Subject: Column and boom manipulator for submerged arc welding

We equip small tank and pipe shops with welding lines and need a light column and boom manipulator, forty a year. It welds straight seams, and holds the arc over pipes turning on rolls. Buyers want a solid middle-priced machine, so cost matters, but not above steady travel.

The arc must reach from 0.6 to 2.6 m from the turning axis and from 0.5 to 1.3 m above the floor. Seams run to 1.8 m in one pass, at 0.15 to 1.2 m/min. On pipes the head must also step along by a counted distance, over at least 350 mm. The wire end carries 50 kg at full reach, sagging no more than 2 mm per metre of reach. Raising takes place at 0.75 m/min or faster, and nothing may sink when power fails.

One person turns the machine through a full circle and shifts it 450 mm along the floor by hand, then locks both. At the head we need 80 mm of hand adjustment up and across, and 40° of tilt to either side for fillets.

Floor-fixed parts must fit in 1.0 x 2.0 m; anchoring into concrete is allowed. Nothing may rise above 3.0 m. The whole machine, floor parts included, may weigh 750 kg. The halls are dry, but full of abrasive flux dust.

We supply the cabinet, welding source, wire drum and flux unit, which stand apart. The cabinet gives 380 V three-phase, regulated 110 V DC and 24 V DC, with 0.8 kW for all drives. The source gives 500 A, or 630 A at 60% duty, through 185 mm² cable. Wire is 2.4 mm, fed at up to 6 m/min. Flux arrives through a 16 mm hose and spare flux returns through a 25 mm one. Emergency stops are needed at the column and by the head.

## Design

## What 50 kg at the end of a boom does

The worst case is everything run out. I estimate the boom at 96 kg, the inner arm at 13 kg and the head at 15 kg, all to be weighed. With the arc 2.92 m out, the moment about the turning axis is 96 x 0.69 + 13 x 2.24 + 15 x 2.83 + 50 x 2.92 = 284 kg m, or 2.8 kN m. This loads the rollers, the column and the track. Stiffness matters more than strength: the boom sees only about 35 MPa.

## Layout choices

| Question | Chosen | Alternative | Why it loses |
|---|---|---|---|
| Stay upright | Rollers hooked under anchored rails | Ballast | At 2.6 m the moment is 259 kg m. About 600 kg on wheels 0.36 m off centre gives 216. A safety factor of 1.5 needs (389 - 216) / 0.36 = 480 kg more, far over 750 kg |
| Lift | Self-locking screw | Chain and counterweight | Balancing some 230 kg takes the machine from 650 to 880 kg |
| Last reach and counted steps | Inner arm, 400 mm stroke | Longer boom alone | The boom's 2,000 mm stroke ends at 2.52 m. More stroke lengthens a tail that already stands 2.94 m behind the axis, and each small step would move the whole boom |

## Trolley and turning joint

Four 100 mm wheels run on rails 790 mm apart. Four hooks carry eccentric rollers set against the undersides of the rail heads, so the trolley cannot rock. Two screws pinch the heads for parking. Eight M12 anchors, countersunk in the ties, hold the track.

A crossed-roller ring, 570 mm outside, carries the column. Its bore passes the supply cables. To lock it, 150 N on a lever with a 70 mm arm gives 10.5 N m on an M16 x 1.5 bolt, hence about 8 kN. Two linings at 196 mm then hold 0.3 x 8,000 x 0.196 = 470 N m. That resists 160 N at the tip.

A fixed stop would cost part of the circle by its own width. A swinging dog gives ±180° and still saves the cables. It is meant for 2,000 N m, or 685 N at the tip; its strength and that of the guide bolts have to be worked out.

## Column, carriage and boom

The column is a 152.4 mm square tube with a 6.35 mm wall; the boom is 152.4 x 76.2 x 4.76 mm. Hardened V-rails lie on ground seats, because such tube is not straight enough to guide a weld.

Boom rollers stand 340 mm apart. The worst carries 2.8 / 0.34 + 0.85 = 9 kN. Its centre is 43 mm from the plate, so a 20 mm pin sees 9,000 x 43 / 782 = 495 MPa. Mild steel would yield; the pins are pre-hardened 42CrMo4, which yields at about 750 MPa. Nut preload, the sharp corner under the hexagon and fatigue still have to be worked in. Each is 1 mm eccentric to take up play.

## Drives

| Axis | Needed | Available |
|---|---|---|
| Lift | About 2.5 kN | 3.75 N m x 10 on a Tr32 x 6 screw, 30% efficient: 11.8 kN; rated 10 kN |
| Boom | 16 kN on rollers x 0.02 = 0.3 kN | 0.76 N m x 150 x 0.38 / 0.020 m = 2.2 kN; rated 2 kN |
| Inner arm | 2.3 kN on its guides x 0.2 = 0.5 kN | Spindle drive rated 1 kN |
| Wire | 200 N x 17.6 mm = 3.5 N m | 4.2 N m from 40 W at 55 rpm, if the gearbox is 60% efficient |

The lift screw hangs from two 30205 bearings, so the load pulls it straight. Its nut floats 1.25 mm each way, which eases side load on it; a safety nut runs idle below. The lift motor has a brake, and the boom's double worm locks itself. The boom motor's tachometer suits the regulated 110 V supply. The inner arm has an encoder for its steps.

## A live head in flux dust

The feeder sits at the arc and draws wire from the drum. There is room for a liner bend of only 90 mm radius, so two adjustable bearings straighten the wire below the rolls. A 350 N press into a 30° groove grips with 0.15 x 350 / sin 15° = 203 N. That barely covers the 200 N, so the pull is to be tested; if the wire slips, the groove must be knurled or the spring stiffer.

The feeder carries welding current. Laminate parts separate it from the slides, the motor and the flux ring. Flux falls from a hopper through a 12 mm valve; a funnel sucks up the spare. A felt wiper closes the boom's mouth except where the hoses leave, and the rollers have sealed bearings.

The funnel's rod screws into either of two places on the flux ring. Beside the arc it follows welds on turning pipes, but 27 mm off their line, so its mouth reaches only 8 mm to one side. Turning the ring by 12° would centre it; the hoses' room for that has to be checked. On straight seams the 70 mm mouth would there end 126 - 35 = 91 mm short of the seam. The second place sets the funnel in line with the boom, 129 mm beyond the arc. The boom then welds running in, and needs 129 + 35 = 164 mm free beyond the seam's start. A longer funnel hose, 300 mm, comes with the machine for this place. It passes in front of the flux hose with 30 mm between centres, where the two need (30 + 18) / 2 = 24 mm, and bends no tighter than 50 mm. For fillets the rod comes out, because at 40° it would meet any wall over 84 mm high.

## Pieces for forty machines a year

No piece justifies a die or mould at this volume. The hopper's curved neck justifies a sand pattern.

| Pieces | Material | Process and its demands |
|---|---|---|
| Deck, turntable, carriage plate | S235 | Plasma-cut; seats and pin holes finished after welding |
| Column, boom, inner arm | S235 tube | Sawn, ground, drilled |
| Boxes, hood | DC01 sheet | Laser-cut, folded; bend radius one thickness |
| V-rails, rack | C45 | Flat bar; rail ways hardened and ground |
| V-rollers | 16MnCr5 | Turned, case-hardened; groove and bore ground in one holding |
| Wheels; pins | C45; 42CrMo4 | Turned |
| Slide bases; saddles | Cast iron; C45 | Milled; both ways in one set-up |
| Feeder case | Aluminium 6061-T6 | Milled from a block |
| Hopper | Aluminium A356 | Sand-cast; the core rests in three ports |
| Contact tube; tip | Brass; copper | Turned |
| Insulators | Phenolic laminate | Turned or milled |

Motors, reducers, bearings, the slewing ring, switches and the lift screw set are bought.

## Cables and hoses

Supply cables rise through the ring and column. A loom hangs from an arm on the carriage and loops to the boom's tail. The welding cable runs in one length from trolley to head through a 31.75 mm pipe under the boom. Its slack lies on the floor behind the track. Flux hoses run inside the boom.

## Assembly and service

Anchor the track, then set on the trolley, ring and column. Lower the carriage with the screw already hanging in it, then fit the lift drive. Feed the boom through its rollers and slide in the inner arm. Its guides enter at the mouth afterwards and are adjusted by set screws from outside. The head follows, then the cables. Roller play is reset by turning the pins' hexagons.

## Check against the brief

| Target | Verdict |
|---|---|
| 40 a year | Met: no dedicated tooling beyond jigs, a pattern and its core box |
| Reach 0.6 to 2.6 m | Met: 0.52 to 2.92 m |
| Arc height 0.5 to 1.3 m | Met: 0.48 to 1.51 m with the head slide centred |
| Seam 1.8 m | Met: 2.0 m |
| 0.15 to 1.2 m/min | Top speed met: 10 rpm x 126 mm = 1.26 m/min; steadiness to be tested |
| Counted step 350 mm | Met: 400 mm |
| 50 kg at full reach | Static bending holds: boom 35 of 235 MPa, roller pins 495 of 750. Pin fatigue to be worked out; the whole load path to be load-tested |
| Sag 2 mm/m | **Missed**: 5.8 mm allowed, 10 to 12 mm estimated |
| Lift 0.75 m/min | Met: 0.84 m/min |
| No sinking | Met: self-locking screw and brake |
| Full circle; 450 mm shift; locks | Met: ±180°, 550 mm, both lock; hand forces to be tested |
| Head adjustment 80 mm; tilt 40° | Adjustment met: 100 mm up and 100 mm across. Tilt reaches ±45°, but fillets to one side are **missed**: at 40° the flux inlet there slopes only 13°, too little for flux to run. To the other side, walls over about 100 mm high are **missed** too: they meet the welding cable's slack |
| Floor 1.0 x 2.0 m | Met: 0.84 x 1.64 m |
| Height 3.0 m | Met: 2.61 m at the cable arm, lift fully up |
| 750 kg | Met on the 650 kg estimate; to be weighed |
| Wire 6 m/min | To be tested: the groove grips the wire at 17.3 mm radius, so 55 rpm gives 6.0 m/min with no reserve. The motor needs a faster gearbox, and its torque checked anew |
| 500 A, 630 A at 60% | Heating to be tested |
| Flux hoses | Connections met: 16 and 25 mm. On pipes the funnel has yet to be centred. On straight seams the funnel trails the arc by 129 mm, and its 70 mm mouth reaches 35 mm to either side of the seam; pick-up to be tested. On fillets the funnel is off, so return of spare flux is **missed** there |
| Supply voltages, 0.8 kW | Voltages met. Motor ratings add up to 0.77 kW at the shafts, so all at full load would exceed 0.8 kW with losses. The cabinet must keep the lift from running with the other drives; please confirm that it can. Working draw to be tested |
| Flux dust | Seals and wiper fitted; life to be tested. The lift screw, rack and head slides run bare, and need bellows or wipers |
| Two stops | Met: on the column, 1.31 m up, and on the boom's front, 0.28 to 0.68 m behind the arc |
| Middle price | Not costed; to be worked out before release |

The sag is the price of a slim machine. Under 50 kg the boom bends 2.8 mm and the column adds 2.4 mm; carriage, rollers and inner arm give the rest. Doubling both tube walls would add about 95 kg and save at most 2.6 mm, so it would still miss. The operator must correct height at the head slide. To meet the target, boom and column need deeper tubes, and the carriage must be stiffer with its rollers further apart. The sizes have to be worked out within the 100 kg left, and will raise the price.

Flux runs by its own weight. For fillets the head must tilt to the side that steepens the flux inlet, with the funnel and its rod taken off. Even then the welding cable's slack meets walls over about 100 mm high, and the hose coupling beside the hopper those over 240 mm. To serve the other side too, the inlet must stand steeper in its ring and the hopper must move, because at 40° the way from its outlet to the ring falls only 21° on average. The inlet's angle and the places of the hopper, the coupling and the cable's slack have to be worked out. So has a funnel that clears the wall, because without one the spare flux stays on the fillet.

The model that follows still shows the machine without these two changes, the dust covers and the faster wire gearbox. Please order no parts from it until all are in: sag and fillets each fall short of what you asked for.

design.py (build123d, millimetres) builds the pieces and their assembly, and ends with product, the parts list, where each made piece names the folder of its shop programs. Part 1 of 6:

FILE: design.py
"""Column and boom welding manipulator with a submerged arc head."""

import math
from functools import cache

from build123d import *


# Stock plate and sheet
T1, T2, T3, T5, T6, T10, T13, T16, T19, T25 = 1.52, 2.66, 3.04, 4.76, 6.35, 9.53, 12.7, 15.875, 19.05, 25.4
TUBE_R, THIN_WALL = 9.5, 3  # outside corner of the column and boom tubes; wall of the smaller ones

# ISO metric screws
PITCH = {3: 0.5, 4: 0.7, 5: 0.8, 6: 1, 8: 1.25, 10: 1.5, 12: 1.75, 14: 2, 16: 2, 20: 2.5}
CLEAR = {3: 3.4, 4: 4.5, 5: 5.5, 6: 6.6, 8: 9, 10: 11, 12: 13.5, 14: 15, 20: 21}
CAP_HEAD = {3: 5.5, 4: 7, 5: 8.5, 6: 10, 8: 13, 10: 16, 12: 18, 16: 24}
FLATS = {5: 8, 6: 10, 8: 13, 10: 16, 12: 18, 16: 24}
NUT_HIGH = {5: 4.7, 6: 5.2, 8: 6.8, 10: 8.4, 16: 14.8}
WASHER = {6: (6.4, 12, 1.6), 8: (8.4, 16, 1.6), 10: (10.5, 20, 2), 16: (17, 30, 3)}
COARSE_M5 = 5.8  # ISO 273 coarse, for the rows of screws over 2 m long in the boom's rails and rack
GLUE_PLAY = 0.03  # for retaining compound
FINE = 1.5  # pitch of glands, sockets and bearing nuts
SUNK = 2.24  # a countersunk head, in thread diameters
POINT = 0.3  # a drill's point, in diameters
GROUND, RUN_OUT = 0.5, 20  # the ground seats of the slewing ring and the V-rails: their depth, and the wheel's overrun
THRUST_T, THRUST_WASHER = 4, 1  # needle thrust bearings with both washers; one washer

# Track: runs along y
RAIL, RAIL_X, RAIL_LENGTH = 50.8, 395, 1640
HEAD_W, HEAD_OVER = 69.85, 19.05  # the head stands inward over the rail, for the hooks
RAIL_TOP, RAIL_IN = RAIL + T16, RAIL_X - RAIL / 2
TRAVEL = 550
TRACK_Y = -TRAVEL / 2
TIE_W, ANCHOR_X = 63.5, 320
BED_FRONT, BED_REAR = -950, 540

# Trolley
DECK_W, DECK_L, DECK_TOP, DECK_HOLE = 720, 1000, 210, 370
DECK_UNDER = DECK_TOP - T19
END_Y, END_W, END_LOW = 490, 660, 45
SIDE_X, SIDE_LOW = 315, 70
RIB_Y, RIB_LOW, CABLE_HOLE = 325, 80, 44
WHEEL_D, WHEEL_Y = 100, 380
AXLE_Z = RAIL_TOP + WHEEL_D / 2
GUARD_X, GUARD_W, GUARD_H = 420, 88.9, 101.6
GUARD_SCREWS = [(346, y) for y in (-460, -150, 150, 460)]
HOOK_X, HOOK_LEG, HOOK_SCREWS, HOOK_Z, CLAMP_X = 348, 14, (190, 260), 85, 357
FOLLOWER_D, FOLLOWER_W, FOLLOWER_COLLAR, FOLLOWER_THROW = 26, 12, 13, 0.5  # cam followers KRE 26 under the rail heads
FOLLOWER_Z = RAIL - FOLLOWER_D / 2
BUFFER_D, BUFFER_H, BUFFER_X, BUFFER_Z = 30, 20, 250, 60  # under the trolley, where its end plates meet them
BUFFER_TIE = END_Y - T13 - BUFFER_H - T25 / 2 - TRAVEL / 2
TIE_Y = (-665, TRACK_Y - BUFFER_TIE, TRACK_Y + BUFFER_TIE, 495)
SOCKET_X, SOCKET_Z, SOCKET_M = (-70, 0, 70, -140, 140), 125, 24
COIL = (330, 960, 270)  # place and radius of the welding cable's slack, which reaches round the trolley at full slew
EARTH_X, EARTH_Z, EARTH_LUG_T = 210, 150, 1.5

# Rollers and wheels: one 3204 bearing each, on an eccentric pin
BALL_BORE, BALL_OUT, BALL_W = 20, 47, 20.6
CLIP_D, CLIP_T = 49.5, 1.75  # DIN 472
ECCENTRIC, PIN_FLATS = 1, 31.75
BEARING_PRESS, CUP_PRESS, JOURNAL_PRESS = 0.015, 0.03, 0.012  # mean interference of N7, P7 and k5
ROLLER_D, ROLLER_W, GROOVE_W, GROOVE_DEEP = 70, 30, 24, 7
V_BASE, V_BEVEL, V_SUNK, V_SEAT = 25.4, 6, 0.6, 27
ROLLER_OVER = ROLLER_D / 2 + T16 - V_BEVEL + (V_BASE - GROOVE_W) / 2 + 0.025  # axis over the rail's seat

# Slewing joint; from here on x runs across the boom toward the column, and y to the boom's rear
SLEW = -9
RING_OUT, RING_RACE, RING_IN, RING_H, RING_STEP = 570, 500, 430, 32, 3
RING_BOLTS, OUTER_CIRCLE, INNER_CIRCLE = 12, 270, 230
RING_Z, DECK_SEAT, TABLE_SEAT = DECK_TOP - GROUND, RING_RACE + 6, RING_RACE - 6
TABLE_D, TABLE_Z = 590, RING_Z + RING_H - GROUND
TABLE_TOP = TABLE_Z + T19
TABLE_HOLE_X = 160  # cable way
BAR_R, BAR_W, BAR_GUIDE, GUIDE_D, LOCK_M, LOCK_SHANK, LOCK_SWING = 210, 76.2, 165, 25, 16, 20, 240
LINING_L, LINING_W, LINING_T, LINING_R = 60, 18, 3, 196  # 150 N on the lever holds 470 N m
BAR_TOP = DECK_UNDER - LINING_T
BAR_DROP = FINE * LOCK_SWING / 360
LOCK_D, LOCK_H, LOCK_AT, LEVER_RISE, LEVER_L = 38.1, 24, 60, 40, 82
LOCK_Z, LOCK_THRUST_D = TABLE_TOP + THRUST_T, 35  # AXK 2035 under the collar
DOG_R, DOG_NOSE, DOG_W, DOG_STOP, DOG_LOW = 418, 205, 38.1, 168, 16  # the swinging stop that allows a full turn and bears 2000 N m
STRIKER_W, STRIKER_R = 20, 228
DOG_SWING = math.degrees(math.asin(((DOG_W + STRIKER_W) / 2 + 2) / (DOG_R - STRIKER_R)))

# Column
COLUMN, COLUMN_FACE, COLUMN_L = 152.4, 120, 1772
COLUMN_X, COLUMN_TOP = COLUMN_FACE + COLUMN / 2, TABLE_TOP + COLUMN_L
LIFT_RAIL_X, LIFT_RAIL_Z, LIFT_RAIL_L, LIFT_RAIL_SCREWS = 142, 275, 1755, 9
RAIL_END = 30  # from a V-rail's end to its first screw
SLING_HOLE, SLING_Z = 48, (316, 1993)
SWITCH_X, SWITCH_Z, SWITCH_ARM = 203, (710, 1840), 60  # the levers' pivots
SWITCH_SCREWS, SWITCH_LEAD = ((-15, 21), (15, 81)), 52  # EN 50041: 30 x 60
BOX_Z, STATION_Z, BOX_SCREW = 598, 1310, 35
FOOT_Z, FOOT_H, FOOT_W, FOOT_DEEP = 356, 57, 100, 63
FOOT_SCREWS = [(y, z) for y in (-38, 38) for z in (14, FOOT_H - 14)]

# Lift drive
SCREW_X, SCREW_D, SCREW_LEAD, SCREW_END = 92, 32, 6, 305
HOOD_X, HOOD_W, HOOD_D, HOOD_H, HOOD_SCREW = 136, 296, 184, 482, 50
TOP_Z = COLUMN_TOP + T19
TOP_FACE = TOP_Z + T19
CAP_SCREWS = [(COLUMN_X + x, y) for x in (-38, 38) for y in (-45, 45)]
TOP_HOLE = (250, 0, 30)  # cable way
HOUSING_D, HOUSING_FLANGE, HOUSING_CIRCLE, HOUSING_RIB = 66, 100, 42, 8
TAPER_BORE, TAPER_OUT, TAPER_W = 25, 52, 16.25  # 30205
SHOULDER_Z = TOP_Z + 5
WHEEL_Z = SHOULDER_Z + 2 * TAPER_W + HOUSING_RIB
MODULE, BACKLASH, WHEEL_TEETH, PINION_TEETH, GEAR_W, WHEEL_HUB = 2, 0.08, 70, 28, 20, 18
MOTOR_X = SCREW_X + MODULE * (WHEEL_TEETH + PINION_TEETH) / 2
POST_D, POST_H, POST_SPIGOT, POST_SEAT = 22, 80, 16, 4
POSTS = [(x, y) for x in (140, 250) for y in (-76, 76)]
MOTOR_PLATE_Z = TOP_FACE + POST_H
REDUCER_Z, REDUCER_H, REDUCER_PILOT, REDUCER_RATIO = MOTOR_PLATE_Z + T13, 82, 70, 4
B14_CIRCLE = 50  # IEC frame 80, flange B14: four M6 on a 100 circle, spigot 80, shaft 19

# Carriage; its z = 0 is the boom's axis
BOOM_Z, LIFT_DOWN, LIFT_UP = 1308, 560, 470
PLATE_X = 54
PLATE_BACK = PLATE_X + T19
LIFT_ROLLER_Y, LIFT_ROLLER_Z = COLUMN / 2 - GROUND + ROLLER_OVER, 175
BLOCK, BLOCK_L = 50.8, 40
WINDOW_W, WINDOW_LOW, SHELF_Z = 90, -85, 31
NUT_SCREWS = [(x, y) for x in (-7, 10) for y in (-30, 30)]
NUT_FLANGE, NUT_PAD, NUT_BOLT, NUT_FLOAT, NUT_SLOT = (48, 78), 4, (8, 25, 6), 1.25, SCREW_D + 5  # the nut finds its own place under the shelf
CAM_Y, CAM_Z, CAM_TIP = -112.5, 12, 224  # swings the levers by 30 degrees; they trip at 20, some 12 before the solid stops
FINGER_Y, FINGER_H, FINGER_L, STOP_PAD_W, STOP_PAD_H = 98.5, 63.5, 140, 63.5, 100  # for the lift's rated 10 kN
LIFT_STOP_Z = (BOOM_Z - LIFT_DOWN - (FINGER_H + CAP_HEAD[16]) / 2, BOOM_Z + LIFT_UP + (FINGER_H + CAP_HEAD[16]) / 2)
DRIVE_Y, DRIVE_Z, DRIVE_PILOT, RACK_TEETH, BOOM_PINION_TEETH = 235, -8, 50, 330, 20
DRIVE_SCREWS = [(y, z) for y in (-40, 40) for z in (-80, 80)]
WORM_X, WORM_Z, INPUT_Y, INPUT_Z, INPUT_FACE, WORM_RATIOS = 57, 40, 84, 10, 106, (30, 5)
BOOM_STOP_Y, BOOM_STOP_Z, SENSOR_Y = 92, 45, 140
TERMINAL_Y, TERMINAL_W, TERMINAL_H, TERMINAL_D, TERMINAL_SCREW, CARRIAGE_EARTH = 435, 110, 120, 70, 68, (315, -78)
TERMINAL_GLANDS = [(1, 28, 32, 24), (1, -20, 12, 5), (1, -40, 12, 5), (-1, 28, 20, 14), (-1, -19, 16, 8), (-1, -42, 12, 4)]  # top or bottom, along, thread, cable
ARM_Y, ARM_Z, ARM_D, ARM_R, ARM_OUT, ARM_SLOPE, ARM_L, ARM_HOOK, ARM_TIP = 250, 130, 28.575, 60, 112, 54, 765, 110, 60
ARM_FOOT, ARM_CIRCLE = 86, 34
LOOM_D, LOOM_UNDER, LOOM_TIES = 24, 28, (330, 530, 730)

# Boom
BOOM_W, BOOM_H, BOOM_FRONT, BOOM_REAR, BOOM_IN, BOOM_OUT = 76.2, 152.4, -1610, 1640, 1300, 700
BOOM_SIDE = -43
BOOM_X, BOOM_BACK = BOOM_SIDE + BOOM_W / 2, BOOM_SIDE + BOOM_W
BOOM_RAIL_X, BOOM_RAIL_Y, BOOM_RAIL_L, BOOM_RAIL_SCREWS = 11, -1520, 2450, 11
BOOM_ROLLER_Y, BOOM_ROLLER_Z = 170, BOOM_H / 2 - GROUND + ROLLER_OVER
SHORT_PIN, LONG_PIN = PLATE_X - BOOM_RAIL_X - BALL_W / 2, LIFT_RAIL_X - PLATE_BACK - BLOCK_L - BALL_W / 2
TOOTH = math.pi * MODULE
RACK_L, RACK_Y, RACK_Z, RACK_SCREWS, RACK_SCREW_Z = RACK_TEETH * TOOTH, DRIVE_Y - 212.5 * TOOTH, DRIVE_Z - MODULE * BOOM_PINION_TEETH / 2, 9, -13
BOOM_DOG_L, BOOM_DOG_SCREW = 60, 18
BOOM_DOG_Y = [way * (BOOM_STOP_Y + CAP_HEAD[12] / 2 + BOOM_DOG_L / 2 + run) for way, run in ((-1, BOOM_IN), (1, BOOM_OUT))]
PIPE_D, LOW_PIPE_D, PIPE_WALL, PIPE_R, PIPE_BEND, CABLE_D = 25.4, 31.75, 1.5, 80, 60, 25  # the welding cable has 185 mm2
PIPE_X, PIPE_Z = BOOM_SIDE + PIPE_D / 2, (BOOM_H + PIPE_D) / 2
LOW_PIPE_X, LOW_PIPE_Z = BOOM_SIDE + LOW_PIPE_D / 2, -(BOOM_H + LOW_PIPE_D) / 2
TOP_PIPE, LOW_PIPE, LOW_PIPE_JOG, LOW_PIPE_OUT = (-1570, 1150), (-1475, 1585), 1420, 185
TOP_CLIPS, LOW_CLIPS, CLIP_W, CLIP_SCREW = (-1540, -1335, -460, -70, 800), (-1440, -1030, 120, 1250), 25, 17
TAIL_CLIP, TAIL_CLIP_SCREW, HEAD_STOP_Y = (2, 1612), 22, -1542  # the welding cable's strain relief; the stop button at the head

# Ram and its screw jack
RAM_W, RAM_H, RAM_R, RAM_L, RAM_FRONT, RAM_STROKE = 50.8, 127, 7, 1000, -1635, 400
RAM_SKIM, WIPER_T = 0.3, 12  # ground off each face of the ram
RAM_GAP = (BOOM_W - RAM_W) / 2 - T5 + RAM_SKIM
PAD_L, PAD_W, PAD_Z, PAD_SCREW, PAD_PLAY = 50, 25.4, 44, 15, 0.05  # six shoes on the ram's tail
PUCK_D = 20  # six pairs of round guides at the boom's mouth, which pass between it and the ram's plate
SHOE_T, SHOE_GROOVE, SHOE_RELIEF = RAM_GAP - T1 - PAD_PLAY, 14, 1.5
HOSE_Y, HOSE_WINDOW, HOSE_NOTCH = -1598, 54, 64  # where the flux hoses and the head cable leave the ram
JACK_D, JACK_FRONT, JACK_REAR, ROD_D, ROD_WALL, ROD_M = 47.625, -1405, 1285, 38.1, 3.3, 33
JACK_X, JACK_BORE, JACK_SEAT = BOOM_SIDE - JACK_D / 2, JACK_D - 2 * THIN_WALL, 42
SADDLE_Y, SADDLE_W, SADDLE_BOLT = (-1380, -240, 900), 50, 46
GLAND_FLANGE, GLAND_L, PLUG_FLANGE, PISTON_L, JACK_LEAD, JACK_PRESS = 8, 28, 10, 30, 4, 0.08
PISTON_Y = JACK_FRONT + GLAND_L + 2 + RAM_STROKE
ROD_L = PISTON_Y - RAM_FRONT - PLUG_FLANGE
SPINDLE_SCREWS, SPINDLE_L = (15, 45), 230

# Rear boxes
CASE_X, CASE_Z, CASE_W, CASE_H, CASE_D, STAND, STAND_X, STAND_Y = 25, 164, 135, 224, 100, 38.1, 5, 1612
CASE_SCREWS, STAND_SCREW = (40, 185), 11
CASE_GLANDS = [(-42, 68, 24), (40, 55, 32), (-4, 76, 16), (16, 22, 12)]  # across, from the back, thread
BOARD_W, BOARD_H, BOARD_T, BOARD_Z, BOARD_HOLE, STANDOFF = 100, 80, 1.6, 105, (45, 35), 10
BRIDGE_X, BRIDGE_Y, SUPPLY_X, PLUG_Y = (-27, -1), -15, 25, -33  # on the board
HEAT_L, HEAT_W, HEAT_T, HEAT_SCREW, HEAT_SUNK, HEAT_PAD = 56, 25.4, 7.938, 23, 3, (38, 25)  # leads the bridges' heat into the chassis
ENCODER_PLUGS, CONTROL_PLUG, STOP_PLUGS = ((-44, 22), (-44, 3)), (-22, 32), ((27, 34), (27, 25))
CASE_EARTH = (45, 18)
POWER_X, POWER_W, POWER_TOP, POWER_KNEE, POWER_LOW, POWER_SKEW, POWER_D = -75, 175, 95, -16, -165, 37, 60
POWER_MOUNTS, POWER_PILLARS, POWER_LINER = (10, 55), ((140, 70), (62, -135)), (30, 76)
POWER_INLET, POWER_GLAND = (POWER_X - LOW_PIPE_X + LOW_PIPE_OUT, LOW_PIPE_Z), 40

# Head slides: x along the travel, z out of the base
SLIDE_L, SLIDE_W, SLIDE_T, SLIDE_WAY, SLIDE_STROKE = 170, 88, 25, 13, 100
DOVETAIL_W, DOVETAIL, GIB_W, GIB_T, GIB_SCREW, GIB_PLAY = 66, 60, 15.875, 4, 22, 0.03
SLIDE_SADDLE_L, SLIDE_SADDLE_W, SLIDE_H, SLIDE_HOLES, SLIDE_OFFSET = 70, 100, 40, 20, -20
FEED_Z, FEED_M, BARREL_D, KNOB_D, KNOB_H = 17, 12, 20, 63, 24
FEED_COLLAR, FEED_THRUST_D = 8, 26  # AXK 1226 under the collar
RISE_Z = -17
TILT_Z, TILT_BORE, TILT_SWING, TILT_PIN, HUB_FLANGE, HUB_T, HUB_SCREW = 55, 50, 45, 36, 90, 12, 10
PINCH_Z, TILT_CLAMP_W = 34, 88

# Wire feeder: its origin is on the tilt axis, at the back of the case
FEEDER_X, FEEDER_Z, FEEDER_D, FEEDER_WALL = (-33, 85), (-104, 35), 85, 10
COVER_SCREWS = [(-26, 28), (78, 28), (-26, -97), (52, -97)]
ROLL_PLATE_X, ROLL_PLATE_Z = FEEDER_X[0] - T6 - T10, (-130, 50)  # the motor's insulator lies between it and the case
MOTOR_HOLE = 54  # leaves 4.5 of air between the motor and the live case
MOTOR_PILOT, MOTOR_PILOT_H, SHAFT_HOLE = 20, 3, 15  # the keyed shaft passes the insulator
ROLL_BORE, ROLL_HUB, ROLL_SCREWS, ROLL_KEY, ROLL_KEYWAY = 18, (34, 18), (12.5, 3, 60), (3, 3, 20), 6.2
INSERT_M, INSERT_L, INSERT_SUNK = 6, 8, 0.5  # a brass insert takes the hub's set screw
GUIDE_BLOCK, GUIDE_BLOCK_W, GUIDE_GAP = 38.1, 44.45, 16
ROLL_PLATE_SCREWS = [(y, z) for y in (-16, -76) for z in (-88, 12)]
ROLL_Y, ROLL_Z, ROLL_D, WIRE_D, PRESS_D, FEED_MOTOR_CIRCLE = -38, -26, 36, 2.4, 26, 18
WEDGE, WIRE_SUNK, WEDGE_DEEP = 30, 0.4, 2  # the roll's V-groove
WIRE_X, WIRE_Y = ROLL_PLATE_X - GUIDE_BLOCK / 2, ROLL_Y - ROLL_D / 2 + WIRE_SUNK
PRESS_Y = WIRE_Y - (WIRE_D + PRESS_D) / 2
LEVER_X, LEVER_PIVOT, LEVER_LIFT, STUD_Z, LEVER_FRONT = ROLL_PLATE_X - 0.3, (-83, -62), 2, 13, -88
LEVER_T = 12.5  # ground, so that it swings freely under its shoulder screw
STUD_X, SPRING_L, SPRING_FREE, PRESS_KNOB_D = LEVER_X - LEVER_T / 2, 24, 31, 50  # 170 N, which presses the roll with 350 N
PRESS_SEAT = LEVER_X - LEVER_T - WIRE_X - 4
STRAIGHT_D, STRAIGHT_W, STRAIGHT_FLATS, STRAIGHT_THROW = 19, 5, 12.7, 1.5  # two 6800 bearings bend the wire back against the feed roll
STRAIGHTENERS = [(WIRE_Y + side * (WIRE_D + STRAIGHT_D) / 2, z) for side, z in ((-1, -54), (1, -80))]
INLET_BLOCK_Y, INLET_BLOCK_H, INLET_BLOCK_SCREWS, LINER_Z, LINER_R = -68, 22, [(y, STUD_Z) for y in (-41.5, -30)], 28, 90
OUTLET_BLOCK_Y, OUTLET_BLOCK_H = -72, 35
OUTLET_BLOCK_Z = ROLL_PLATE_Z[0] + OUTLET_BLOCK_H / 2
OUTLET_BLOCK_SCREWS = [(-36, OUTLET_BLOCK_Z + z) for z in (-9, 9)]
NOZZLE_M, DISC_PIN, TIP_NECK, TIP_MOUTH = 20, (-14, -11), 15, 4.2
WIRE_GUIDE_D, WIRE_GUIDE_Z, WIRE_GUIDE_LOCK = 7.938, -91, -15
WIRE_GUIDE_BORE = WIRE_GUIDE_D - 4
NOZZLE_D, NOZZLE_L, DISC_D, LUG_AT, TIP_L, TIP_FLATS, STICK_OUT = 38, 105, 88, (-20, 26), 26, 17.462, 35
NOZZLE_Z = ROLL_PLATE_Z[0] - T13
FLUX_RING_D, FLUX_RING_Z, INLET_Z, INLET_SLOPE, INLET_TURN, INLET_D, INLET_L = 60, NOZZLE_Z - NOZZLE_L, -12, 45, -45, 14.287, 66
SLEEVE_D, RING_GRIP = 44, 20  # insulates the flux ring and the funnel
FLUX_BORE, FLUX_M, SPOUT_FLATS, SPOUT_L, VALVE_Z = 12, 20, 25.4, 26, 30  # the bore passes 1.3 kg a minute
HOLDER_D, HOLDER_Z, HOLDER_L, FUNNEL_X, FUNNEL_Y, FUNNEL_NECK, FUNNEL_LIFT = 12.7, 10, 165, 126, -27, 30, 5
HOLDER_M, HOLDER_SEAT, HOLDER_TURNS = 10, 0.8, (0, math.degrees(math.atan(-FUNNEL_Y / FUNNEL_X)) - 90)  # the second place sets the funnel in line with the boom, for straight seams
HOPPER_AT, HOPPER_Z, HOPPER_TURN, HOPPER_D, HOPPER_H, HOPPER_WALL = (13, -129), -46, 116, 78, 143, 4.5
NECK = [(0, 104, 31, 33), (30, 111, 28, 28), (60, 117, 24, 23.5), (90, 119, 22, 21.5), (113, 119, 21, 21)]  # along, height, half width, half depth
COUPLING_AT, BRACKET_SCREWS, FEED_GLAND = (104, -78), [(x, -62) for x in (5, 40)], (55, -42)

UP, DOWN, RIGHT, LEFT, BACK, FRONT = Rot(0, 0, 0), Rot(180, 0, 0), Rot(0, 90, 0), Rot(0, -90, 0), Rot(-90, 0, 0), Rot(90, 0, 0)
RISING, HANGING = (Align.CENTER, Align.CENTER, Align.MIN), (Align.CENTER, Align.CENTER, Align.MAX)
BOTH = (-1, 1)


# Features, used inside BuildPart


def on(way, points):
    """Places whose z points out of a face that looks that way."""
    return [Pos(*p) * way for p in points]


def facing(z_way, x_way):
    return Plane((0, 0, 0), x_dir=x_way, z_dir=z_way).location


def circle_of(radius, count, start=0):
    return [(radius * math.cos(a), radius * math.sin(a)) for a in (math.radians(start + 360 * k / count) for k in range(count))]


def row_of(length, count, end=RAIL_END):
    return [end + k * (length - 2 * end) / (count - 1) for k in range(count)]


def square_of(half):
    return [(a * half, b * half) for a in BOTH for b in BOTH]


def outline(plane, *corners):
    """A closed sketch; a third number rounds that corner."""
    with BuildSketch(plane) as sketch:
        Polygon(*[c[:2] for c in corners], align=None)
        for corner in corners:
            if corner[2:]:
                fillet(sketch.vertices().sort_by_distance((*corner[:2], 0))[0], corner[2])
    return sketch.sketch


def turned(*corners, mode=Mode.ADD):
    """Revolves (diameter, z) corners about z; a third number chamfers that corner."""
    points, spots = [], [Vector(c[0] / 2, c[1]) for c in corners]
    for k, (corner, spot) in enumerate(zip(corners, spots)):
        sides = spots[k - 1], spots[(k + 1) % len(spots)]
        points += [tuple(spot + (side - spot).normalized() * corner[2])[:2] for side in sides] if corner[2:] else [(spot.X, spot.Y)]
    revolve(outline(Plane.XZ, *points), Axis.Z, mode=mode)


def block(x, y, z, mode=Mode.ADD):
    with Locations((sum(x) / 2, sum(y) / 2, sum(z) / 2)):
        Box(abs(x[1] - x[0]), abs(y[1] - y[0]), abs(z[1] - z[0]), mode=mode)


def boss(places, d, high):
    with Locations(*places):
        Cylinder(d / 2, high, align=RISING)


def hexagon(flats, z0, z1, mode=Mode.ADD):
    with BuildSketch(Plane.XY.offset(z0)) as sketch:
        RegularPolygon(flats / 2, 6, major_radius=False)
    extrude(sketch.sketch, z1 - z0, mode=mode)


def box_tube(plane, w, h, wall, r, length):
    with BuildSketch(plane) as sketch:
        RectangleRounded(w, h, r)
        RectangleRounded(w - 2 * wall, h - 2 * wall, r - wall, mode=Mode.SUBTRACT)
    extrude(sketch.sketch, length)


def drilled(places, d, depth):
    with Locations(*places):
        Cylinder(d / 2, depth, align=HANGING, mode=Mode.SUBTRACT)


def blind(places, d, depth):
    drilled(places, d, depth)
    with Locations(*[p * Pos(0, 0, -depth) * DOWN for p in places]):
        Cone(d / 2, 0, POINT * d, align=RISING, mode=Mode.SUBTRACT)


def tap_drill(m, pitch=None):
    core = m - (pitch or PITCH[m])
    return round(core + 0.01, 1) if core < 13 else core


def tapped(places, m, depth):
    """A blind thread; its core hole is two pitches deeper."""
    drilled(places, m, depth)
    blind(places, tap_drill(m), depth + 2 * PITCH[m])


def countersunk(places, m, depth, under=0, hole=None):
    drilled(places, hole or CLEAR[m], depth)
    with Locations(*[p * DOWN for p in places]):
        Cone(SUNK * m / 2 + under, 0, SUNK * m / 2 + under, align=RISING, mode=Mode.SUBTRACT)


def counterbored(places, m, depth, sunk):
    drilled(places, CLEAR[m], depth)
    drilled(places, CAP_HEAD[m] + 1, sunk)


def folded(corners, flanges, t, reliefs={}):
    """A sheet panel on z = 0 inside its corners, counter-clockwise; flanges gives the height of each side that is bent up, at a radius of one thickness, and reliefs how far it stops short of its corners."""
    spots, count = [Vector(c) for c in corners], len(corners)
    runs = [(spots[(k + 1) % count] - spots[k]).normalized() for k in range(count)]
    backs = [2 * t * (k in flanges) for k in range(count)]
    flat = [spots[k] + (runs[k] * backs[k - 1] - runs[k - 1] * backs[k]) / runs[k - 1].cross(runs[k]).Z for k in range(count)]
    extrude(outline(Plane.XY, *[(p.X, p.Y) for p in flat]), t)
    for k, high in flanges.items():
        before, after = reliefs.get(k, (0, 0))
        start, end = flat[k] + runs[k] * before, flat[(k + 1) % count] - runs[k] * after
        plane = Plane(end, x_dir=(runs[k].Y, -runs[k].X, 0), z_dir=-runs[k])
        with BuildSketch(plane) as bend:
            with Locations((0, 2 * t)):
                Circle(2 * t)
                Circle(t, mode=Mode.SUBTRACT)
            Rectangle(2 * t, 2 * t, align=Align.MIN, mode=Mode.INTERSECT)
        extrude(bend.sketch, (end - start).length)
        wings = [(t - 0.2) * (side % count in flanges and abs(runs[side % count].dot(runs[k])) < 0.1) for side in (k + 1, k - 1)]
        extrude(outline(plane.offset(-wings[0]), (t, 2 * t), (2 * t, 2 * t), (2 * t, high), (t, high)), (end - start).length + sum(wings))


def rectangle_of(w, h, r=None):
    return [(x * w / 2, y * h / 2, *([r] if r else [])) for x, y in ((-1, -1), (1, -1), (1, 1), (-1, 1))]


def gear_teeth(plane, teeth):
    """Involute teeth of 20 degrees; the first stands on x."""
    pitch, angle = MODULE * teeth / 2, math.radians(20)
    base, tip, root = pitch * math.cos(angle), pitch + MODULE, pitch - 1.25 * MODULE
    involute = lambda r: math.tan(a := math.acos(min(base / r, 1))) - a
    half = lambda r: (TOOTH / 2 - BACKLASH) / 2 / pitch + involute(pitch) - involute(r)
    low = max(base, pitch - 0.8 * MODULE)
    spot = lambda r, a: (r * math.cos(a), r * math.sin(a))
    with BuildSketch(plane) as sketch:
        with BuildLine():
            step = 2 * math.pi / teeth
            for a in (k * step for k in range(teeth)):
                for side in BOTH:
                    ThreePointArc(*[spot(r, a + side * half(r)) for r in (low, pitch + MODULE / 10, tip)])
                RadiusArc(spot(tip, a - half(tip)), spot(tip, a + half(tip)), -tip)
                ThreePointArc(spot(low, a + half(low)), spot(root, a + step / 2), spot(low, a + step - half(low)))
        make_face()
    return sketch.sketch


def sector(z0, z1, r, angle, mode=Mode.ADD):
    revolve(outline(Plane.XZ, (0, z0), (r, z0), (r, z1), (0, z1)), Axis.Z, angle, mode=mode)


def keyway(width, to, z0, z1):
    block((0, to), (-width / 2, width / 2), (z0, z1), Mode.SUBTRACT)


def key_seat(width, floor, middle, length):
    with BuildSketch(Plane((floor, 0, middle), x_dir=(0, 0, 1), z_dir=(1, 0, 0))) as seat:
        SlotOverall(length, width)
    extrude(seat.sketch, width, mode=Mode.SUBTRACT)


# Standard parts


@cache
def make_cap_screw(m, length):
    with BuildPart() as screw:
        turned((0, -length), (m, -length, 0.6), (m, 0), (CAP_HEAD[m], 0), (CAP_HEAD[m], m, m / 12), (0, m))
        hexagon(0.8 * m, 0.45 * m, m, Mode.SUBTRACT)
    return screw.part


@cache
def make_sunk_screw(m, length):
    with BuildPart() as screw:
        turned((0, -length), (m, -length, m / 10), (m, -(SUNK - 1) * m / 2), (SUNK * m, 0), (0, 0))
        hexagon(0.6 * m, -0.44 * m, 0, Mode.SUBTRACT)
    return screw.part


@cache
def make_button_screw(m, length):
    with BuildPart() as screw:
        turned((0, -length), (m, -length, 0.12 * m), (m, 0), (1.9 * m, 0), (1.9 * m, 0.08 * m), (1.5 * m, 0.36 * m), (0.8 * m, 0.55 * m), (0, 0.55 * m))
        hexagon(0.6 * m, 0.2 * m, 0.55 * m, Mode.SUBTRACT)
    return screw.part


@cache
def make_hex_bolt(m, length):
    with BuildPart() as bolt:
        turned((0, -length), (m, -length, 0.6), (m, 0), (0, 0))
        hexagon(FLATS[m], 0, 0.65 * m)
    return bolt.part


@cache
def make_flange_bolt(m, length):
    with BuildPart() as bolt:
        turned((0, -length), (m, -length, 0.6), (m, 0), (2.36 * m, 0), (2.36 * m, 0.2 * m), (0, 0.4 * m))
        hexagon(FLATS[m], 0, 1.08 * m)
    return bolt.part


@cache
def make_set_screw(m, length):
    with BuildPart() as screw:
        turned((0, -length), (m, -length, m / 10), (m, 0), (0, 0))
        hexagon(m / 2, -0.6 * m, 0, Mode.SUBTRACT)
    return screw.part


@cache
def make_stud(m, length):
    with BuildPart() as stud:
        turned((0, -length), (m, -length, 0.6), (m, 0, 0.6), (0, 0))
    return stud.part


@cache
def make_shoulder_screw(d, length, m):
    """ISO 7379; z = 0 is the shoulder's seat."""
    with BuildPart() as screw:
        turned((0, -1.5 * m), (m, -1.5 * m, 0.6), (m, 0), (d - 0.04, 0), (d - 0.04, length), (1.6 * d, length), (1.6 * d, length + 0.7 * d, 0.5), (0, length + 0.7 * d))
        hexagon(d / 2, length + 0.25 * d, length + 0.7 * d, Mode.SUBTRACT)
    return screw.part


@cache
def make_nut(m, high):
    with BuildPart() as nut:
        hexagon(FLATS[m], 0, high)
        drilled([Pos(0, 0, high)], m, high)
    return nut.part


@cache
def make_ring(bore, outside, high):
    """A washer, or one ring of a ball bearing."""
    with BuildPart() as ring:
        turned((bore, 0), (outside, 0), (outside, high), (bore, high))
    return ring.part


def make_insert():
    """Threaded inside and out, with a slot for the driver; z = 0 is its outer end."""
    with BuildPart() as insert:
        turned((4, 0), (INSERT_M, 0), (INSERT_M, -INSERT_L, 0.4), (4, -INSERT_L))
        block((-0.4, 0.4), (-INSERT_M, INSERT_M), (-0.8, 0), Mode.SUBTRACT)
    return insert.part


@cache
def make_dowel(d, length):
    with BuildPart() as dowel:
        turned((0, 0), (d, 0, d / 10), (d, length, d / 10), (0, length))
    return dowel.part


@cache
def make_key(width, high, length):
    """DIN 6885 A; it lies along z with its underside at x = 0."""
    with BuildPart() as key:
        with BuildSketch(Plane((0, 0, 0), x_dir=(0, 0, 1), z_dir=(1, 0, 0))):
            SlotOverall(length, width)
        extrude(amount=high)
    return key.part


@cache
def make_roller_bearing(inner):
    w, gap = BALL_W / 2, 0.1 * (not inner)
    race = [(29 + gap, -w), (29 + gap, -7 - gap), (37 + gap, -5 - gap), (37 + gap, 5 + gap), (29 + gap, 7 + gap), (29 + gap, w)]
    with BuildPart() as ring:
        d = BALL_BORE if inner else BALL_OUT
        turned(*race, (d, w, 0.6), (d, -w, 0.6))
    return ring.part


@cache
def make_circlip(inside=42, outside=CLIP_D, thick=CLIP_T):
    with BuildPart() as clip:
        turned((inside, 0), (outside, 0), (outside, thick), (inside, thick))
        block((0, outside), (-outside / 10, outside / 10), (0, thick), Mode.SUBTRACT)
    return clip.part


@cache
def make_taper_bearing(inner):
    """z = 0 is the back of the cup."""
    with BuildPart() as ring:
        if inner:
            turned((TAPER_BORE, 1.25, 0.6), (39.5, 1.25), (47.3, 14), (38, 14), (38, TAPER_W), (TAPER_BORE, TAPER_W, 0.6))
        else:
            turned((38.85, 0), (TAPER_OUT, 0, 0.6), (TAPER_OUT, 13), (46.8, 13))
    return ring.part


def make_locknut():
    with BuildPart() as nut:
        turned((TAPER_BORE, 0), (32, 0), (38, 2), (38, 8), (TAPER_BORE, 8))
        with Locations((0, 0, 4)), PolarLocations(19, 4):
            Box(4, 5, 8, mode=Mode.SUBTRACT)
    return nut.part


@cache
def make_gland(m, cable):
    """A cable gland or hose fitting; its thread points to -z."""
    with BuildPart() as gland:
        hexagon(m + 4, 0, 4)
        turned((cable, -9), (m, -9, 0.6), (m, 6), (m + 3, 6), (m + 3, 16), (cable + 3, 22), (cable, 22))
        drilled([Pos(0, 0, 4)], cable, 4)
    return gland.part


@cache
def make_gland_nut(m):
    with BuildPart() as nut:
        hexagon(m + 5, 0, 4)
        drilled([Pos(0, 0, 4)], m, 4)
    return nut.part


@cache
def make_socket():
    with BuildPart() as socket:
        hexagon(32, 0, 5)
        turned((0, -T13), (SOCKET_M, -T13, 0.6), (SOCKET_M, 5), (30, 5), (30, 28, 1), (24, 28), (24, 10), (0, 10))
        block((10, 13), (-1.5, 1.5), (10, 26))
    return socket.part


@cache
def make_star_knob(m, length, d):
    """DIN 6336 with a stud; z = 0 is the stud's tip."""
    with BuildPart() as knob:
        turned((0, 0), (m, 0, 1), (m, length), (1.7 * m, length), (1.7 * m, length + 0.25 * d), (d, length + 0.3 * d), (d, length + 0.6 * d, 2), (0, length + 0.6 * d))
        drilled(on(UP, [(x, y, length + 0.6 * d) for x, y in circle_of(0.58 * d, 7)]), 0.3 * d, 0.36 * d)
    return knob.part


# Bought units


@cache
def make_buffer():
    with BuildPart() as buffer:
        turned((0, -20), (8, -20, 0.8), (8, 0), (BUFFER_D, 0), (BUFFER_D, BUFFER_H, 1), (0, BUFFER_H))
    return buffer.part


@cache
def make_follower_stud():
    """Turning its eccentric collar sets the roller against the rail; z = 0 lies on the hook."""
    top = FOLLOWER_W + 1.2
    with BuildPart() as stud:
        turned((0, -23), (10, -23, 0.6), (10, 0), (17, 0), (17, 0.5), (14, 0.5), (14, top - 0.5), (17, top - 0.5), (17, top), (0, top))
        boss([Pos(0, -FOLLOWER_THROW, -10)], FOLLOWER_COLLAR - 0.03, 10)
        hexagon(5, top - 4, top, Mode.SUBTRACT)
    return stud.part


@cache
def make_lining():
    with BuildPart() as lining:
        Box(LINING_L, LINING_W, LINING_T, align=RISING)
    return lining.part


def make_slewing_ring(inner):
    gap, middle = 0.2 * (not inner), RING_H / 2
    race = [(RING_RACE + gap, middle - 9), (RING_RACE + 18 + gap, middle), (RING_RACE + gap, middle + 9)]
    with BuildPart() as ring:
        if inner:
            high = RING_H - RING_STEP
            turned((RING_IN, 0, 1), (RING_RACE, 0), *race, (RING_RACE, high), (RING_IN, high, 1))
            counterbored(on(UP, [(x, y, high) for x, y in circle_of(INNER_CIRCLE, RING_BOLTS)]), 10, high, 11)
        else:
            turned((RING_RACE + gap, RING_STEP), *race, (RING_RACE + gap, RING_H), (RING_OUT, RING_H, 1), (RING_OUT, RING_STEP, 1))
            drilled(on(UP, [(x, y, RING_H) for x, y in circle_of(OUTER_CIRCLE, RING_BOLTS)]), 10, RING_H)
            boss([Rot(0, 0, a) * Pos(RING_OUT / 2 - 1, 0, middle) * RIGHT for a in (45, 135, 225, 315)], 7, 9)  # grease nipples
    return ring.part


def make_lift_screw():
    """Tr32 x 6 with its ends machined; z = 0 is the shoulder under the tapered bearings."""
    foot, end, nut = FOOT_Z + FOOT_H - 2 - SHOULDER_Z, SCREW_END - SHOULDER_Z, WHEEL_Z + WHEEL_HUB + GEAR_W - SHOULDER_Z
    with BuildPart() as screw:
        turned((0, end + 30), (BALL_BORE + JOURNAL_PRESS, end + 30, 1), (BALL_BORE + JOURNAL_PRESS, foot), (SCREW_D, foot, 2), (SCREW_D, 0, 0.5), (TAPER_BORE, 0), (TAPER_BORE, nut + 12, 1), (0, nut + 12))
        hexagon(17, end, end + 30)  # for a hand crank
        key_seat(8, 8.5, nut - 20, 28)
    return screw.part


def make_lift_nut():
    with BuildPart() as nut:
        extrude(outline(Plane.XY, *rectangle_of(*NUT_FLANGE, 6)), -16)
        boss([Pos(0, 0, -66)], 46, 50)
        boss([Pos(0, -20, -46) * Rot(135, 0, 0)], 7, 16)  # grease nipple
        drilled([UP], SCREW_D + 0.2, 66)
        drilled(on(UP, NUT_SCREWS), 6, 16)
        drilled(on(DOWN, [(0, y, -66) for y in (-19.5, 19.5)]), 4.1, 10)
        drilled(on(DOWN, [(0, y, -62.1) for y in (-19.5, 19.5)]), 5.7, 6)
    return nut.part


def make_safety_nut():
    """Runs idle 3 under the working nut, which keeps it from turning by two pins."""
    with BuildPart() as nut:
        turned((SCREW_D + 0.2, -101), (46, -101, 1), (46, -69), (SCREW_D + 0.2, -69))
        boss(on(UP, [(0, y, -69) for y in (-19.5, 19.5)]), 4, 9)
        boss(on(UP, [(0, y, -62) for y in (-19.5, 19.5)]), 5.5, 2)
    return nut.part


def make_lift_reducer():
    with BuildPart() as case:
        extrude(outline(Plane.XY, *rectangle_of(88, 88, 8)), 12)
        turned((0, -5), (REDUCER_PILOT - 0.06, -5, 1), (REDUCER_PILOT - 0.06, 0), (84, 0), (84, REDUCER_H - 10), (120, REDUCER_H - 10), (120, REDUCER_H), (0, REDUCER_H))
        turned((0, -5), (25.1, -5), (25.1, 11.9), (68, 11.9), (68, 38), (36.1, 38), (36.1, REDUCER_H - 4), (80.05, REDUCER_H - 4), (80.05, REDUCER_H), (0, REDUCER_H), mode=Mode.SUBTRACT)
        drilled(on(DOWN, circle_of(B14_CIRCLE, 4, 45)), 6, 12)
        drilled(on(UP, [(x, y, REDUCER_H) for x, y in circle_of(B14_CIRCLE, 4)]), CLEAR[6], 10)
    return case.part


def make_lift_reducer_output():
    low, top = WHEEL_Z + WHEEL_HUB - 1 - REDUCER_Z, WHEEL_Z + WHEEL_HUB + GEAR_W + 13 - REDUCER_Z
    with BuildPart() as shaft:
        turned((0, low), (20, low, 1), (20, top), (25, top), (25, 12), (66, 12), (66, 37), (19, 37), (19, 18), (0, 18))
        key_seat(6, 6.5, (low + top) / 2, 28)
    return shaft.part


def make_lift_reducer_input():
    with BuildPart() as shaft:
        turned((0, 18.1), (18, 18.1), (18, 38), (36, 38), (36, REDUCER_H - 5), (19, REDUCER_H - 5, 0.5), (19, REDUCER_H - 39), (0, REDUCER_H - 39))
        keyway(6, 12.3, REDUCER_H - 39, REDUCER_H)
    return shaft.part


def make_lift_motor():
    with BuildPart() as motor:
        turned((0, -3), (80, -3, 0.5), (80, 0), (120, 0), (120, 12), (138, 24), (138, 168), (156, 168), (156, 255), (136, 265), (0, 265))
        with Locations((0, 0, 96)), PolarLocations(73, 20, 9):
            Box(12, 4, 132)
        block((-122, -62), (-45, 45), (45, 135))  # terminal box with the brake's rectifier
        turned((0, -3), (20.1, -3), (20.1, 39.9), (75, 39.9), (75, 140.1), (20.1, 140.1), (20.1, 185), (102, 185), (102, 195), (20.1, 195), (20.1, 228), (136, 228), (136, 254), (100, 262), (100, 265), (0, 265), mode=Mode.SUBTRACT)
        drilled(on(DOWN, circle_of(B14_CIRCLE, 4)), 6, 13)
    return motor.part


def make_lift_rotor():
    """Shaft with its key, cage, brake disc and fan."""
    with BuildPart() as rotor:
        turned((0, -39), (19, -39, 1), (19, -4), (20, -4), (20, 40), (74, 40), (74, 140), (20, 140), (20, 186), (100, 186), (100, 194), (20, 194), (20, 231), (128, 231), (128, 234), (32, 234), (32, 250), (0, 250))
        block((6, 12), (-3, 3), (-36, -8))
        with Locations((0, 0, 242)), PolarLocations(39, 6):
            Box(48, 3, 16)
    return rotor.part


def make_boom_reducer():
    """Double worm reducer; its output lies along x, and x = 0 is the face of its flange."""
    with BuildPart() as case:
        extrude(outline(Plane.YZ, *rectangle_of(108, 186, 12)), 10)
        boss([Pos(-4, 0, 0) * RIGHT], DRIVE_PILOT - 0.1, 4)
        boss([Pos(10, 0, 0) * RIGHT], 96, 85)
        block((22, 92), (-50, 50), (12, 62))
        block((18, INPUT_FACE - 8), (50, 118), (-24, 66))
        boss([Pos(INPUT_FACE - 8, INPUT_Y, INPUT_Z) * RIGHT], 100, 8)
        drilled([Pos(85, 0, 0) * RIGHT], 22.1, 89)
        drilled([Pos(WORM_X + 12.1, 0, 0) * RIGHT], 62, 24.2)
        drilled([Pos(WORM_X, 108.1, WORM_Z) * BACK], 20.1, 150.2)
        drilled([Pos(WORM_X, INPUT_Y + 9, WORM_Z) * BACK], 42, 18)
        drilled([Pos(INPUT_FACE, INPUT_Y, INPUT_Z) * RIGHT], 18.1, 82.1)
        drilled(on(RIGHT, [(10, y, z) for y, z in DRIVE_SCREWS]), CLEAR[8], 10)
        drilled(on(RIGHT, [(INPUT_FACE, INPUT_Y + y, INPUT_Z + z) for y, z in circle_of(44, 2)]), 5, 8)
    return case.part


def make_boom_reducer_output():
    with BuildPart() as shaft:
        turned((0, -38), (18, -38, 1), (18, -6), (22, -6), (22, WORM_X - 12), (58, WORM_X - 12), (58, WORM_X + 12), (22, WORM_X + 12), (22, 84), (0, 84))
        key_seat(6, 5.5, -22, 25)
    return shaft.part


def make_boom_reducer_worm():
    with BuildPart() as shaft:
        turned((0, -42), (20, -42), (20, INPUT_Y - 8), (41.6, INPUT_Y - 8), (41.6, INPUT_Y + 8), (20, INPUT_Y + 8), (20, 108), (0, 108))
    return shaft.part


def make_boom_reducer_input():
    with BuildPart() as shaft:
        turned((0, -82), (18, -82), (18, -2), (11, -2, 0.5), (11, -23), (0, -23))
        keyway(4, 7.3, -23, 0)
    return shaft.part


def make_boom_motor():
    with BuildPart() as motor:
        turned((0, 0), (100, 0), (100, 8), (76, 8), (76, 150, 3), (52, 150), (52, 195, 3), (0, 195))
        block((33, 56), (-18, 18), (90, 135))  # terminal box
        turned((0, 0), (12.1, 0), (12.1, 24.9), (47, 24.9), (47, 105), (30, 105), (30, 130.1), (12.1, 130.1), (12.1, 158), (32, 158), (32, 186), (0, 186), mode=Mode.SUBTRACT)
        drilled(on(UP, [(0, y, 8) for y in (-44, 44)]), CLEAR[5], 8)
    return motor.part


def make_boom_rotor():
    """Shaft with its key, armature, commutator and tachometer armature."""
    with BuildPart() as rotor:
        turned((0, -23), (11, -23, 0.5), (11, -1), (12, -1), (12, 25), (46, 25), (46, 104), (28, 104), (28, 130), (12, 130), (12, 160), (30, 160), (30, 184), (0, 184))
        block((3, 7), (-2, 2), (-21, -4))
    return rotor.part


def make_spindle_drive():
    """Thrust bearings, gearbox, motor, encoder and two geared end switches in one case; the spindle leaves at z = 0."""
    with BuildPart() as case:
        turned((0, 0), (JACK_BORE - 0.25, 0, 1), (JACK_BORE - 0.25, 85), (38, 85), (38, SPINDLE_L - 20), (32, SPINDLE_L - 20), (32, SPINDLE_L, 1), (0, SPINDLE_L))
        turned((0, 0), (12.1, 0), (12.1, 19.9), (22, 19.9), (22, 36.1), (0, 36.1), mode=Mode.SUBTRACT)
        drilled(on(RIGHT, [(JACK_BORE / 2, 0, z) for z in SPINDLE_SCREWS]), 5, 8)
    return case.part


def make_spindle():
    """The collar at its tip ends the stroke."""
    collar = -RAM_STROKE - PISTON_L - 20
    with BuildPart() as spindle:
        turned((0, collar - 10), (25, collar - 10, 1), (25, collar), (16, collar), (16, -0.5), (12, -0.5), (12, 20), (21, 20), (21, 36), (0, 36))
    return spindle.part


def make_spindle_nut():
    """Also the rod's piston; its spigot screws into the rod."""
    with BuildPart() as nut:
        turned((16.2, -20), (ROD_M, -20, 1), (ROD_M, 0), (JACK_BORE - 0.3, 0), (JACK_BORE - 0.3, PISTON_L, 1), (16.2, PISTON_L))
    return nut.part


def make_feed_motor():
    """z = 0 is its face, and the shaft stands toward +z."""
    with BuildPart() as motor:
        turned((0, -104), (42, -104, 2), (42, -45), (45, -45), (45, 0, 0.5), (MOTOR_PILOT, 0), (MOTOR_PILOT, MOTOR_PILOT_H, 0.5), (0, MOTOR_PILOT_H))
        turned((0, -24.1), (22, -24.1), (22, -11.9), (10.05, -11.9), (10.05, MOTOR_PILOT_H), (0, MOTOR_PILOT_H), mode=Mode.SUBTRACT)
        drilled(on(UP, circle_of(FEED_MOTOR_CIRCLE, 4, 45)), 4, 9)
    return motor.part


def make_feed_shaft():
    groove = FEEDER_X[0] - WIRE_X
    with BuildPart() as shaft:
        turned((0, -24), (21, -24), (21, -12), (9.98, -12), (9.98, groove + 16, 0.5), (0, groove + 16))
        key_seat(ROLL_KEY[0], 3.2, groove + 4, ROLL_KEY[2])
    return shaft.part


@cache
def make_limit_switch():
    """EN 50041 body, lying on z = 0; the lever turns about z and points to -y."""
    with BuildPart() as switch:
        extrude(outline(Plane.XY, (-20, 14, 3), (20, 14, 3), (20, 88, 6), (-20, 88, 6)), 26)
        block((-13, 13), (-12, 14), (0, 29))
        block((-9, 9), (22, 80), (26, 28))
        drilled([Pos(0, 0, 29)], 7.05, 20)
        drilled(on(UP, [(x, y, 26) for x, y in SWITCH_SCREWS]), CLEAR[5], 26)
    return switch.part


@cache
def make_switch_lever():
    with BuildPart() as lever:
        extrude(outline(Plane.XY.offset(30), (-7, 7, 5), (-4, -SWITCH_ARM - 4, 3), (4, -SWITCH_ARM - 4, 3), (7, 7, 5)), 3.5)
        boss([Pos(0, 0, 9)], 7, 21)
        boss([Pos(0, -SWITCH_ARM, 33.5)], 18, 11)
    return lever.part


@cache
def make_sensor():
    with BuildPart() as sensor:
        turned((0, 0), (12, 0, 0.5), (12, 45), (9, 45), (9, 55), (0, 55))
        hexagon(17, T19, T19 + 4)
    return sensor.part


def make_junction_box(high):
    """Die-cast, with terminals inside and two lugs; it lies on z = 0."""
    with BuildPart() as box:
        extrude(outline(Plane.XY, *rectangle_of(54, 64, 6)), high)
        extrude(outline(Plane.XY, *rectangle_of(2 * BOX_SCREW + 14, 16, 5)), 4)
        extrude(outline(Plane.XY.offset(high - 10), *rectangle_of(56, 66, 7)), 8)
        drilled(on(UP, [(x * BOX_SCREW, 0, 4) for x in BOTH]), CLEAR[5], 4)
    return box.part


TERMINAL_ENTRIES = [Pos(-side * TERMINAL_H / 2, y, TERMINAL_D / 2 - 3) * (LEFT if side > 0 else RIGHT) for side, y, _, _ in TERMINAL_GLANDS]
STATION_ENTRY = Pos(-27, 14, 24) * LEFT

def make_terminal_box():
    """Die-cast, with 40 terminals in two decks on a rail, six glands and two lugs; it lies on z = 0."""
    with BuildPart() as box:
        extrude(outline(Plane.XY, *rectangle_of(TERMINAL_H, TERMINAL_W, 6)), TERMINAL_D)
        extrude(outline(Plane.XY, *rectangle_of(2 * TERMINAL_SCREW + 14, 16, 5)), 4)
        extrude(outline(Plane.XY.offset(TERMINAL_D - 10), *rectangle_of(TERMINAL_H + 2, TERMINAL_W + 2, 7)), 8)
        for place, (_, _, m, cable) in zip(TERMINAL_ENTRIES, TERMINAL_GLANDS):
            add(place * make_gland(m, cable))
        drilled(on(UP, [(x * TERMINAL_SCREW, 0, 4) for x in BOTH]), CLEAR[5], 4)
    return box.part


def make_stop_station(gland=False):
    """Without a gland, its lead leaves through the back."""
    with BuildPart() as station:
        extrude(outline(Plane.XY, *rectangle_of(54, 64, 6)), 48)
        extrude(outline(Plane.XY, *rectangle_of(2 * BOX_SCREW + 14, 16, 5)), 4)
        turned((0, 48), (28, 48), (28, 62), (40, 62), (40, 70), (30, 75), (0, 75))
        if gland:
            add(STATION_ENTRY * make_gland(12, 6))
        drilled(on(UP, [(x * BOX_SCREW, 0, 4) for x in BOTH]), CLEAR[5], 4)
    return station.part


@cache
def make_pillar(m, flats, length):
    with BuildPart() as pillar:
        hexagon(flats, 0, length)
        drilled([DOWN, Pos(0, 0, length)], m, min(length / 2, 3 * m))
    return pillar.part


@cache
def make_tube_bush(d, wall, bore, length=10):
    """A ribbed plastic insert for a tube's end, which lies at z = 0."""
    with BuildPart() as bush:
        turned((bore, 3), (d, 3, 1), (d, 0), (d - 2 * wall + 0.08, 0), (d - 2 * wall + 0.08, -length, 0.6), (bore, -length))
    return bush.part


def make_boom_plug():
    """Open, for the flux hoses and the head cable."""
    with BuildPart() as plug:
        extrude(outline(Plane.XY, *rectangle_of(BOOM_W, BOOM_H, TUBE_R)), 3)
        extrude(outline(Plane.XY, *rectangle_of(BOOM_W - 2 * T5 + 0.08, BOOM_H - 2 * T5 + 0.08, TUBE_R - T5)), -14)
        extrude(outline(Plane.XY, *rectangle_of(BOOM_W - 2 * T5 - 6, BOOM_H - 2 * T5 - 6, 2)), 14, both=True, mode=Mode.SUBTRACT)
    return plug.part


@cache
def make_cable_tie():
    """Round the cable arm, which lies along z, and the loom toward +x."""
    apart = LOOM_UNDER + (LOOM_D - ARM_D) / 2
    with BuildPart() as tie:
        with BuildSketch():
            with Locations((apart / 2, 0)):
                SlotCenterToCenter(apart, ARM_D + 3)
                SlotCenterToCenter(apart, ARM_D - 0.06, mode=Mode.SUBTRACT)
        extrude(amount=3.8, both=True)
    return tie.part


def make_cable_clip():
    """A P-clip round the welding cable, which runs along y; its tab lies on z = 0."""
    r = CABLE_D / 2 + T1
    with BuildPart() as clip:
        with BuildSketch(Plane.XZ):
            Rectangle(TAIL_CLIP_SCREW + 8, T1, align=Align.MIN)
            with Locations((0, r)):
                Circle(r)
                Circle(CABLE_D / 2, mode=Mode.SUBTRACT)
        extrude(amount=10, both=True)
        drilled([Pos(TAIL_CLIP_SCREW, 0, T1)], CLEAR[5], T1)
    return clip.part


@cache
def make_cable_lug(m, thick, barrel):
    """Crimped on its cable, which leaves toward +x."""
    w = 1.1 * m
    with BuildPart() as lug:
        extrude(outline(Plane.XY, (-w, -w, 0.8 * m), (2.4 * m, -w), (2.4 * m, w), (-w, w, 0.8 * m)), thick)
        boss([Pos(2 * m, 0, barrel / 2 + 0.2) * RIGHT], barrel, 2.4 * m)
        drilled([Pos(0, 0, thick)], m + 0.5, thick)
    return lug.part


def make_flux_valve():
    """Carries the hopper; z = 0 lies on the bracket."""
    top, stem = HOPPER_Z - FEEDER_Z[0], Pos(0, 0, VALVE_Z) * RIGHT
    with BuildPart() as seat:
        boss([Pos(0, 0, 9)], 8.05, 13)
        sector(19, 22, 7, 180)
    with BuildPart() as valve:
        hexagon(27, 0, top)
        turned((0, 17), (32, 17, 3), (32, 43, 3), (FLUX_M, 43), (FLUX_M, top + 11, 1), (0, top + 11))
        boss([stem * Pos(0, 0, 10)], 18, 12)
        drilled([DOWN], FLUX_M, 16)
        drilled([DOWN], FLUX_BORE, top + 11)
        add(stem * seat.part, mode=Mode.SUBTRACT)
    return valve.part


def make_valve_handle():
    """Stem and butterfly, shut; z = 0 is the axis of the bore."""
    with BuildPart() as handle:
        boss([Pos(0, 0, 9)], 8, 15)
        sector(19.1, 23, 6.9, 90)
        extrude(outline(Plane.YZ, (-8, 23), (8, 23), (22, 30, 3), (22, 38, 3), (-22, 38, 3), (-22, 30, 3)), 3, both=True)
    return handle.part
